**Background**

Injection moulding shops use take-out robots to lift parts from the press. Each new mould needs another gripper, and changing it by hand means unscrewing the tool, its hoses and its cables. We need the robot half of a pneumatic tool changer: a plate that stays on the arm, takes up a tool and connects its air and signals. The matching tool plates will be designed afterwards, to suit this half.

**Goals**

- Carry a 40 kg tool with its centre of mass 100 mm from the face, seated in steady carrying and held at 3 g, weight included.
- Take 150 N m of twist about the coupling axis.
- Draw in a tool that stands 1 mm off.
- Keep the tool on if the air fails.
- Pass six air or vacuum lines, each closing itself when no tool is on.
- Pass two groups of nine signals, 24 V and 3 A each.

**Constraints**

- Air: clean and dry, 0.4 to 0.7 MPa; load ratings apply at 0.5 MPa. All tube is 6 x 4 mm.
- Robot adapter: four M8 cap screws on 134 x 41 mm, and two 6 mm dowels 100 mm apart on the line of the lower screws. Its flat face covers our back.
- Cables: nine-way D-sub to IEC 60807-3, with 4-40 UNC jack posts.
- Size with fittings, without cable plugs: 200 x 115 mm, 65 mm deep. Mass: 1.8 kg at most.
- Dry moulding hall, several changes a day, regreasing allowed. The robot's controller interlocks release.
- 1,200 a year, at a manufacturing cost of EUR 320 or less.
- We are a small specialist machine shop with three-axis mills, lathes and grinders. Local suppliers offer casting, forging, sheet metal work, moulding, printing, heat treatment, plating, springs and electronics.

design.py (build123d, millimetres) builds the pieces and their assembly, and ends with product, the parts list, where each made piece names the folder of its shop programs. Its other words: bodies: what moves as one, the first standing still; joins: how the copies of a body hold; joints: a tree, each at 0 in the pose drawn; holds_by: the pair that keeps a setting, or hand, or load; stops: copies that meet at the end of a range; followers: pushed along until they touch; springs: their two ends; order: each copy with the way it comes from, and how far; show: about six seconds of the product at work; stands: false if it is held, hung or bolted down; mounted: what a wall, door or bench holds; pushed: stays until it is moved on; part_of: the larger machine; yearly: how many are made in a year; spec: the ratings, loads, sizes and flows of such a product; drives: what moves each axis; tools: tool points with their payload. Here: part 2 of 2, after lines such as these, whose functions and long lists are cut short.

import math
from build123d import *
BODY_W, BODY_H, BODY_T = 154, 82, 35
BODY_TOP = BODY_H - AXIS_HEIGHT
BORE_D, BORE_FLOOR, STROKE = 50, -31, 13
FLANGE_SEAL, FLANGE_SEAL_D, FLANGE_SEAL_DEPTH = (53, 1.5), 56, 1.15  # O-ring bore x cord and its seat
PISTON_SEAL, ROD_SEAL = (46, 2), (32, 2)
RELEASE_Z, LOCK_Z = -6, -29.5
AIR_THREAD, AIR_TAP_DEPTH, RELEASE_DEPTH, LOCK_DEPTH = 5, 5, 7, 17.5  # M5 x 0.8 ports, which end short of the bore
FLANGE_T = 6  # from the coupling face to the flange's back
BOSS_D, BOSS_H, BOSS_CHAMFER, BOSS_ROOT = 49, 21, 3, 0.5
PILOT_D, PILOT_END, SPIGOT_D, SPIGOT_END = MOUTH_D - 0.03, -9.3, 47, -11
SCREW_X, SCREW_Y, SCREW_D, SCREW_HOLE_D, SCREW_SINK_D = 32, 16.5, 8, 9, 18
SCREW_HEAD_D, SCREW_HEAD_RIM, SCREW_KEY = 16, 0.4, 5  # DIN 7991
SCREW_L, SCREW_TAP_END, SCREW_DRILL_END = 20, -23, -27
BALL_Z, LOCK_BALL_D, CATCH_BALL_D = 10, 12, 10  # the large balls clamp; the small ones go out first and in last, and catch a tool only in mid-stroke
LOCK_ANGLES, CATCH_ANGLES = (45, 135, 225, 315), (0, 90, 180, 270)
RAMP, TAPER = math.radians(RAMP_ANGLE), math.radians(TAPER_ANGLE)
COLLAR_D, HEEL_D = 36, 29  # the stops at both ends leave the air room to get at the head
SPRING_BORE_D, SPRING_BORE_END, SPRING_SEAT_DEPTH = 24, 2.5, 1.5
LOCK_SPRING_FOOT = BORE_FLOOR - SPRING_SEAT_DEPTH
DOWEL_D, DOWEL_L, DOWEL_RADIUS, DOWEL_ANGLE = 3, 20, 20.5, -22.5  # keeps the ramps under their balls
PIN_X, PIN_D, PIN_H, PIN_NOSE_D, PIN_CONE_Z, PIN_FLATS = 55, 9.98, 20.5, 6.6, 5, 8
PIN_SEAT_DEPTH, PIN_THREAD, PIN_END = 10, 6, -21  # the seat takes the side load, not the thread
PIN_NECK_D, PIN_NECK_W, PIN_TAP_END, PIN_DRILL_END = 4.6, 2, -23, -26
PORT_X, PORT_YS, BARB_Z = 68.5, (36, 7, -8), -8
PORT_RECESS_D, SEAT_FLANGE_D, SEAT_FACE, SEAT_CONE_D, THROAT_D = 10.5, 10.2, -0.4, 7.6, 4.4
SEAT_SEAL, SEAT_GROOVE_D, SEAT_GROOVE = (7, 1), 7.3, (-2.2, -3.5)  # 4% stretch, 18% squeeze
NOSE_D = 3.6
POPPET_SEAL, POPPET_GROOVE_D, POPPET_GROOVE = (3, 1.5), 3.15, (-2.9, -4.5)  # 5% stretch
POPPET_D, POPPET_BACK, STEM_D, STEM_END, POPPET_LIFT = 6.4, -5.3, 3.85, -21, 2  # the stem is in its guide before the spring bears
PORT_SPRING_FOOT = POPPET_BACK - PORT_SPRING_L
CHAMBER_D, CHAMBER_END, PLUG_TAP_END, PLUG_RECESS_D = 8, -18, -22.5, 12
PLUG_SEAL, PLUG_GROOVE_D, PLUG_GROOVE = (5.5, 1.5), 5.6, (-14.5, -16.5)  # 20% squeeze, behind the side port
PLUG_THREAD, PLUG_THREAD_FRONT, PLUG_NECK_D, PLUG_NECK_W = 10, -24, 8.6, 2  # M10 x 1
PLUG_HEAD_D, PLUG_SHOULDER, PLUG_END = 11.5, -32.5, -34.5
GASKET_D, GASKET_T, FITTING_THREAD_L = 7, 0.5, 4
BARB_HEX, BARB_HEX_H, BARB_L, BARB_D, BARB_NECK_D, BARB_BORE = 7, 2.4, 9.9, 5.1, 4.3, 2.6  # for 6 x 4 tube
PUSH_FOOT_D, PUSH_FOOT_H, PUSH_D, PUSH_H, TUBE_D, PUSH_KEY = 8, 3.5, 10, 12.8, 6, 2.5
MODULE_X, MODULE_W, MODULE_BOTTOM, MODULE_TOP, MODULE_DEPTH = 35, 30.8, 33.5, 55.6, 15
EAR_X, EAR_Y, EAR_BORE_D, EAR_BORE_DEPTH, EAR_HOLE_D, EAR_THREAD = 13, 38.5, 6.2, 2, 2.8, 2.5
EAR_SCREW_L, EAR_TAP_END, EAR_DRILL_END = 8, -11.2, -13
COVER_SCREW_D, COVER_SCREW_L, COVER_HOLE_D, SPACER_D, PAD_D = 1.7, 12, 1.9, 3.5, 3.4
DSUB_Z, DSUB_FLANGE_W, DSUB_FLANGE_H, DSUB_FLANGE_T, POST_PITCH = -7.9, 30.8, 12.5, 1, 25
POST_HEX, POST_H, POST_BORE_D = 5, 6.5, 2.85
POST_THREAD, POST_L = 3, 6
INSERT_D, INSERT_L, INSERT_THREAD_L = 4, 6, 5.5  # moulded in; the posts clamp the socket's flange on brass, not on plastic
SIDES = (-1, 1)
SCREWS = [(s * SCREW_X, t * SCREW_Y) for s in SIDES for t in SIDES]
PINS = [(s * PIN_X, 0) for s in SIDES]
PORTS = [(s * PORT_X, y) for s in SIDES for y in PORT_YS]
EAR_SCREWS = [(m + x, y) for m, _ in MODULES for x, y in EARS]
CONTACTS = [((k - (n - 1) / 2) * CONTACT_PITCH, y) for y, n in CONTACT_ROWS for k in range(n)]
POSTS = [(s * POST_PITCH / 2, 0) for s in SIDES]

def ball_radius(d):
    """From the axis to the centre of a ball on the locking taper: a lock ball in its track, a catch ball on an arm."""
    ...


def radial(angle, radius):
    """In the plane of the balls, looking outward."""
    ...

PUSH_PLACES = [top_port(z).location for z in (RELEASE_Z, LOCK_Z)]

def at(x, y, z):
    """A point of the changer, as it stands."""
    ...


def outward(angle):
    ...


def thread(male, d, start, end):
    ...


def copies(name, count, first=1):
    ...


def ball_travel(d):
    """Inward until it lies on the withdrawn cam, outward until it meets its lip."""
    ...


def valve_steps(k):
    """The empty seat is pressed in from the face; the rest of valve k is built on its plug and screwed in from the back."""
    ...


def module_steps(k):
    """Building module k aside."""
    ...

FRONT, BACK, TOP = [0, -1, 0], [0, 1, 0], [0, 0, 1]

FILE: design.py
BALLS = [(f"{kind} ball", k, d, a) for kind, d, angles in (("Lock", LOCK_BALL_D, LOCK_ANGLES), ("Catch", CATCH_BALL_D, CATCH_ANGLES)) for k, a in enumerate(angles, 1)]
BALLS_SUNK = {f"{name.lower()} {k}": round((BOSS_D - d) / 2 - ball_radius(d), 2) for name, k, d, a in BALLS if not 0 < a < 180}
VALVES = list(enumerate(PORTS, 1))
PAYLOAD_KG, TORQUE_NM, RATED_MPA, TOP_MPA = 40, 150, 0.5, 0.7
# At the rated pressure the faces stay pressed together up to a tilting moment of 70 N m, and the cam is not driven back below 140 N m.
PEAK_G, TOOL_CENTRE = 3, 100  # the allowed peak, 120 N m: the payload at 3 g, weight included, with its centre 100 mm from the face
HAND_N = 100  # on a plug
RATED_PUSH, TOP_PUSH = (round(pressure * math.pi / 4 * BORE_D ** 2) for pressure in (RATED_MPA, TOP_MPA))
LOCK_PULL = round(TOP_PUSH / math.tan(TAPER))  # at most: on a tool ring with a 45 degree seat, before friction
PIN_LOAD = round(1000 * TORQUE_NM / (2 * PIN_X))
DSUB = "D-sub socket, 9 ways, solder cups, 125 V 3 A"
PUSH_IN = "push-in fitting M5, 6 mm tube, round body"
FITTING_THREAD = [thread(True, AIR_THREAD, (0, 0, 0), (0, 0, -FITTING_THREAD_L))]

# Supply: air at 0.4 to 0.7 MPa from a 5/2 valve on the robot, which locks when de-energised; rear fitting locks, front fitting releases.
# Release only with the tool within 2 mm of its stand; a tool that hangs free needs 0.5 MPa.
# Without air the spring and the tracks' lands keep the tool locked on; the faces may part by 0.2 mm, so the robot stops.
# Signals: 2 x 9 ways, 24 V 3 A each, socket pin n to contact n through the module's board. Hoses and cables stay outside.
product = {
    "name": "Pneumatic tool changer, robot half",
    "yearly": 1200,
    "part_of": "take-out robot",
    "stands": False,
    "mounted": ["Body-1"],
    "pieces": {
        "Body": {"folder": "body", "material": "aluminium 6061-T6", "finish": "#b3a88f anodised aluminium", "threads": [
            *[thread(False, SCREW_D, (x, y, -FLANGE_T), (x, y, SCREW_TAP_END)) for x, y in SCREWS],
            *[thread(False, PIN_THREAD, (x, y, -PIN_SEAT_DEPTH), (x, y, PIN_TAP_END)) for x, y in PINS],
            *[thread(False, PLUG_THREAD, (x, y, PLUG_SHOULDER), (x, y, PLUG_TAP_END)) for x, y in PORTS]]},
        "Ball cage": {"folder": "ball_cage", "material": "case-hardening steel 16MnCr5", "finish": "#b8adac nickel"},
        "Piston": {"folder": "piston", "material": "case-hardening steel 16MnCr5", "finish": "#b8adac nickel"},
        "Locating pin": {"folder": "locating_pin", "material": "case-hardening steel 16MnCr5", "finish": "#a3968a nickel",
                         "threads": [thread(True, PIN_THREAD, (0, 0, -PIN_SEAT_DEPTH - PIN_NECK_W), (0, 0, PIN_END))]},
        "Port seat": {"folder": "port_seat", "material": "brass C360", "finish": "#b3a992 nickel"},
        "Poppet": {"folder": "poppet", "material": "brass C360", "finish": "nickel"},
        "Port plug": {"folder": "port_plug", "material": "brass C360", "finish": "nickel",
                      "threads": [thread(True, PLUG_THREAD, (0, 0, PLUG_THREAD_FRONT), (0, 0, PLUG_SHOULDER + PLUG_NECK_W))]},
        "Lock spring": {"folder": "lock_spring", "material": "spring steel", "finish": "blackened steel"},
        "Port spring": {"folder": "port_spring", "material": "stainless steel 304", "finish": "stainless steel"},
        "Module housing": {"folder": "module_housing", "material": "PBT-GF30 V0", "finish": "black plastic"},
        "Module cover": {"folder": "module_cover", "material": "PBT-GF30 V0", "finish": "black plastic"},
        "Module board": {"folder": "module_board", "material": "FR4", "finish": "green plastic"},
        "Guide dowel": {"bought": f"ISO2338 {DOWEL_D}x{DOWEL_L}"},
        "Lock ball": {"bought": f"BALL {LOCK_BALL_D}", "finish": "chrome"},
        "Catch ball": {"bought": f"BALL {CATCH_BALL_D}", "finish": "chrome"},
        "Piston seal": {"bought": "ORING {}x{}".format(*PISTON_SEAL), "material": "rubber NBR"},
        "Rod seal": {"bought": "ORING {}x{}".format(*ROD_SEAL), "material": "rubber NBR"},
        "Flange seal": {"bought": "ORING {}x{}".format(*FLANGE_SEAL), "material": "rubber NBR"},
        "Seat seal": {"bought": "ORING {}x{}".format(*SEAT_SEAL), "material": "rubber NBR"},
        "Poppet seal": {"bought": "ORING {}x{}".format(*POPPET_SEAL), "material": "rubber NBR"},
        "Plug seal": {"bought": "ORING {}x{}".format(*PLUG_SEAL), "material": "rubber NBR"},
        "Flange screw": {"bought": f"DIN 7991 countersunk socket screw M{SCREW_D}x{SCREW_L}, class 10.9", "material": "steel", "finish": "#929294 zinc steel", "grams": 9.5,
                         "threads": [thread(True, SCREW_D, (0, 0, (SCREW_D - SCREW_HEAD_D) / 2 - SCREW_HEAD_RIM), (0, 0, -SCREW_L))]},
        "Module screw": {"bought": f"JIS B 1111 pan head screw M{EAR_THREAD}x{EAR_SCREW_L}", "material": "steel", "finish": "chrome", "grams": 0.5,
                         "threads": [thread(True, EAR_THREAD, (0, 0, 0), (0, 0, -EAR_SCREW_L))]},
        "Cover screw": {"bought": f"TAPPING {COVER_SCREW_D}x{COVER_SCREW_L}"},
        "Gasket": {"bought": "bonded sealing washer for M5 fittings, 7 x 5 x 0.5, NBR on steel", "material": "steel", "finish": "nickel", "grams": 0.1},
        "Hose barb": {"bought": "hose barb fitting M5, 6 x 4 tube", "material": "brass", "finish": "nickel", "grams": 2, "threads": FITTING_THREAD},
        "Push-in fitting": {"bought": PUSH_IN, "material": "brass", "finish": "nickel", "grams": 4.5, "threads": FITTING_THREAD},
        "Release collar": {"bought": PUSH_IN, "material": "acetal (POM)", "finish": "light grey plastic", "grams": 0.3},
        "Contact": {"bought": "gold-plated target contact pin, 2.5 head, knurled shank, solder tail, 3 A", "material": "brass", "finish": "#e6e0cc metal", "grams": 0.15},
        "D-sub shell": {"bought": DSUB, "material": "steel", "finish": "tin", "grams": 3},
        "D-sub insert": {"bought": DSUB, "material": "PBT-GF30 V0", "finish": "light grey plastic", "grams": 3},
        "Post insert": {"bought": f"blind knurled threaded insert for moulding in, M{POST_THREAD}, {INSERT_D} x {INSERT_L}", "material": "brass", "finish": "brass", "grams": 0.3,
                        "threads": [thread(False, POST_THREAD, (0, 0, 0), (0, 0, -INSERT_THREAD_L))]},
        "Jack post": {"bought": f"D-sub jack post, 4-40 UNC, {POST_HEX} hexagon, M{POST_THREAD}x{POST_L} stud", "material": "brass", "finish": "nickel", "grams": 1.2,
                      "threads": [thread(True, POST_THREAD, (0, 0, 0), (0, 0, -POST_L))]},
    },
    "bodies": {
        "frame": ["Body-1"],
        "piston": ["Piston-1", "Guide dowel-1", "Piston seal-1"],
        **{f"{name.lower()} {k}": [f"{name}-{k}"] for name, k, d, a in BALLS},
        **{f"poppet {k}": [f"Poppet-{k}", f"Poppet seal-{k}"] for k, _ in VALVES},
    },
    # Flange screws, module screws, port plugs, jack posts and locating pins also have removable threadlocker on their threads
    "joins": [
        ["Guide dowel-1", "Piston-1", "press"],
        *[[f"Port seat-{k}", "Body-1", "press"] for k, _ in VALVES],
        *[[f"Module housing-{m}", c, "overmould"] for m in (1, 2) for c in copies("Post insert", len(POSTS), 2 * m - 1)],
        *[[f"D-sub insert-{m}", f"Module board-{m}", "solder"] for m in (1, 2)],
        *[[c, f"{piece}-{m}", how] for m in (1, 2) for c in copies("Contact", len(CONTACTS), len(CONTACTS) * (m - 1) + 1)
          for piece, how in (("Module housing", "press"), ("Module board", "solder"))],
    ],
    "joints": [
        {"name": "lock", "type": "slide", "on": "frame", "moves": "piston", "at": at(0, 0, 0), "axis": FRONT, "range": [-STROKE, 0]},
        *[{"name": f"{name.lower()} {k}", "type": "slide", "on": "frame", "moves": f"{name.lower()} {k}",
           "at": at(*radial(a, ball_radius(d)).origin), "axis": outward(a), "range": ball_travel(d), "holds_by": "load"} for name, k, d, a in BALLS],
        *[{"name": f"valve {k}", "type": "slide", "on": "frame", "moves": f"poppet {k}", "at": at(x, y, PORT_SPRING_FOOT), "axis": BACK,
           "range": [0, POPPET_LIFT]} for k, (x, y) in VALVES],
    ],
    # With a tool on, the balls end the lock stroke about 1.5 mm short of the cage, and the tool holds the valves 1.5 mm open
    "stops": [
        {"joint": "lock", "at": 0, "between": ["Piston-1", "Ball cage-1"]},
        {"joint": "lock", "at": -STROKE, "between": ["Piston-1", "Body-1"]},
        *[{"joint": f"valve {k}", "at": lift, "between": [f"Poppet-{k}", other]} for k, _ in VALVES for lift, other in ((0, f"Port seat-{k}"), (POPPET_LIFT, f"Port plug-{k}"))],
    ],
    # The cam throws the balls out. The upper ones sink back by their weight; the others stay until the tool's ring pushes them in.
    "followers": [{"joint": f"{name.lower()} {k}", "between": [f"{name}-{k}", "Piston-1"], **({"toward": -1} if 0 < a < 180 else {"pushed": True})}
                  for name, k, d, a in BALLS],
    "springs": [
        {"copy": "Lock spring-1", "from": ["frame", at(0, 0, LOCK_SPRING_FOOT)], "to": ["piston", at(0, 0, SPRING_BORE_END)]},
        *[{"copy": f"Port spring-{k}", "from": ["frame", at(x, y, PORT_SPRING_FOOT)], "to": [f"poppet {k}", at(x, y, POPPET_BACK)]} for k, (x, y) in VALVES],
    ],
    # These forces lock; release air has only the ring round the rod, and gives 59% of them
    "drives": [{"joint": "lock", "by": ["Body-1", "Piston-1"], "rated": RATED_PUSH, "peak": TOP_PUSH, "speed": 65}],
    "tools": [{"on": "Ball cage-1", "at": at(0, 0, 0), "payload_kg": PAYLOAD_KG}],
    "order": [
        {"put": ["Body-1"]},
        *[step for k, _ in VALVES for step in valve_steps(k)],
        {"put": ["Flange seal-1"], "from": FRONT, "travel": 15},
        {"put": ["Lock spring-1"], "from": FRONT, "travel": 40},
        {"group": "lock", "steps": [
            {"put": ["Ball cage-1"]},
            {"put": ["Rod seal-1"], "from": BACK, "travel": 10},
            *[{"put": [f"{name}-{k}"], "path": [[-ball_radius(d) * v for v in outward(a)], [30 * v for v in FRONT]]} for name, k, d, a in BALLS],
            {"group": "piston", "steps": [
                {"put": ["Piston-1"]},
                {"put": ["Guide dowel-1"], "from": FRONT, "travel": 40},
                {"put": ["Piston seal-1"], "from": BACK, "travel": 10}]},
            {"put": ["@piston"], "from": BACK, "travel": 40}]},
        {"put": ["@lock"], "from": FRONT, "travel": 30},
        {"put": copies("Flange screw", len(SCREWS)), "from": FRONT, "travel": 30},
        {"put": copies("Locating pin", len(PINS)), "from": FRONT, "travel": 25},
        *[{"put": copies(name, len(PORT_YS), first), "from": [side, 0, 0], "travel": 12}
          for side, first in ((-1, 1), (1, len(PORT_YS) + 1)) for name in ("Gasket", "Hose barb")],
        {"put": copies("Gasket", len(PUSH_PLACES), len(PORTS) + 1), "from": TOP, "travel": 12},
        *[{"put": [f"Push-in fitting-{k}", f"Release collar-{k}"], "from": TOP, "travel": 15} for k in (1, 2)],
        *[step for k in (1, 2) for step in ({"group": f"module {k}", "steps": module_steps(k)}, {"put": [f"@module {k}"], "from": FRONT, "travel": 25})],
        {"put": copies("Module screw", len(EAR_SCREWS)), "from": FRONT, "travel": 15},
    ],
    "show": [
        {"move": {"lock": -STROKE}, "seconds": 1.2},
        {"move": {**{f"valve {k}": POPPET_LIFT for k, _ in VALVES}, **BALLS_SUNK}, "seconds": 0.6},
        {"move": {"lock": -11}, "seconds": 0.4},
        {"move": {"lock": -9}, "seconds": 0.4},
        {"move": {"lock": -6}, "seconds": 0.4},
        {"move": {"lock": 0}, "seconds": 0.6},
        {"move": {"lock": -STROKE}, "seconds": 1.2},
        {"move": {f"valve {k}": 0 for k, _ in VALVES}, "seconds": 0.6},
        {"move": {"lock": 0}, "seconds": 1.2},
    ],
    "spec": {
        "size": [175, 56, 100],
        "grams": 1500,
        "volts": 24,
        "flows": [
            *[{"of": "air", "bar": 10 * TOP_MPA, "in": at(math.copysign(BODY_W / 2 + BARB_L, x), y, BARB_Z), "out": at(x, y + NOSE_D / 2 + 0.6, SEAT_FACE - 0.3),
               "open": {f"valve {k}": POPPET_LIFT}, "shut": {f"valve {k}": 0}} for k, (x, y) in VALVES],
            {"of": "air", "bar": 10 * TOP_MPA, "in": at(0, BODY_TOP + PUSH_H, LOCK_Z), "out": at(0, HEEL_D / 2, LOCK_Z), "bore": 1.8},
            {"of": "air", "bar": 10 * TOP_MPA, "in": at(0, BODY_TOP + PUSH_H, RELEASE_Z), "out": at(0, (SPIGOT_D + BORE_D) / 4, SPIGOT_END + 0.5), "bore": 1.8},
        ],
        "work": [{"drive": "lock", "by": "fluid", "out": "lock ball 1", "travel": 3, "newtons": 650, "rated": RATED_PUSH}],
        "loads": [
            {"in": "Body-1", "bar": 10 * TOP_MPA},
            {"on": "Ball cage-1", "newtons": LOCK_PULL, "way": FRONT, "at": at(0, 0, BALL_Z)},
            {"on": "Ball cage-1", "newtons": 10 * PAYLOAD_KG, "way": [0, 0, -1], "at": at(0, 0, BOSS_H)},
            {"on": "Ball cage-1", "newtons": 10 * PAYLOAD_KG * PEAK_G, "way": [0, 0, -1], "at": at(0, 0, TOOL_CENTRE)},
            *[{"on": f"Locating pin-{k}", "newtons": PIN_LOAD, "way": [0, 0, side], "at": at(side * PIN_X, 0, PIN_CONE_Z / 2)} for k, side in enumerate(SIDES, 1)],
            {"on": "D-sub shell-1", "newtons": HAND_N, "way": FRONT, "at": at(-MODULE_X, MODULE_TOP + POST_H, DSUB_Z)},
        ],
    },
}
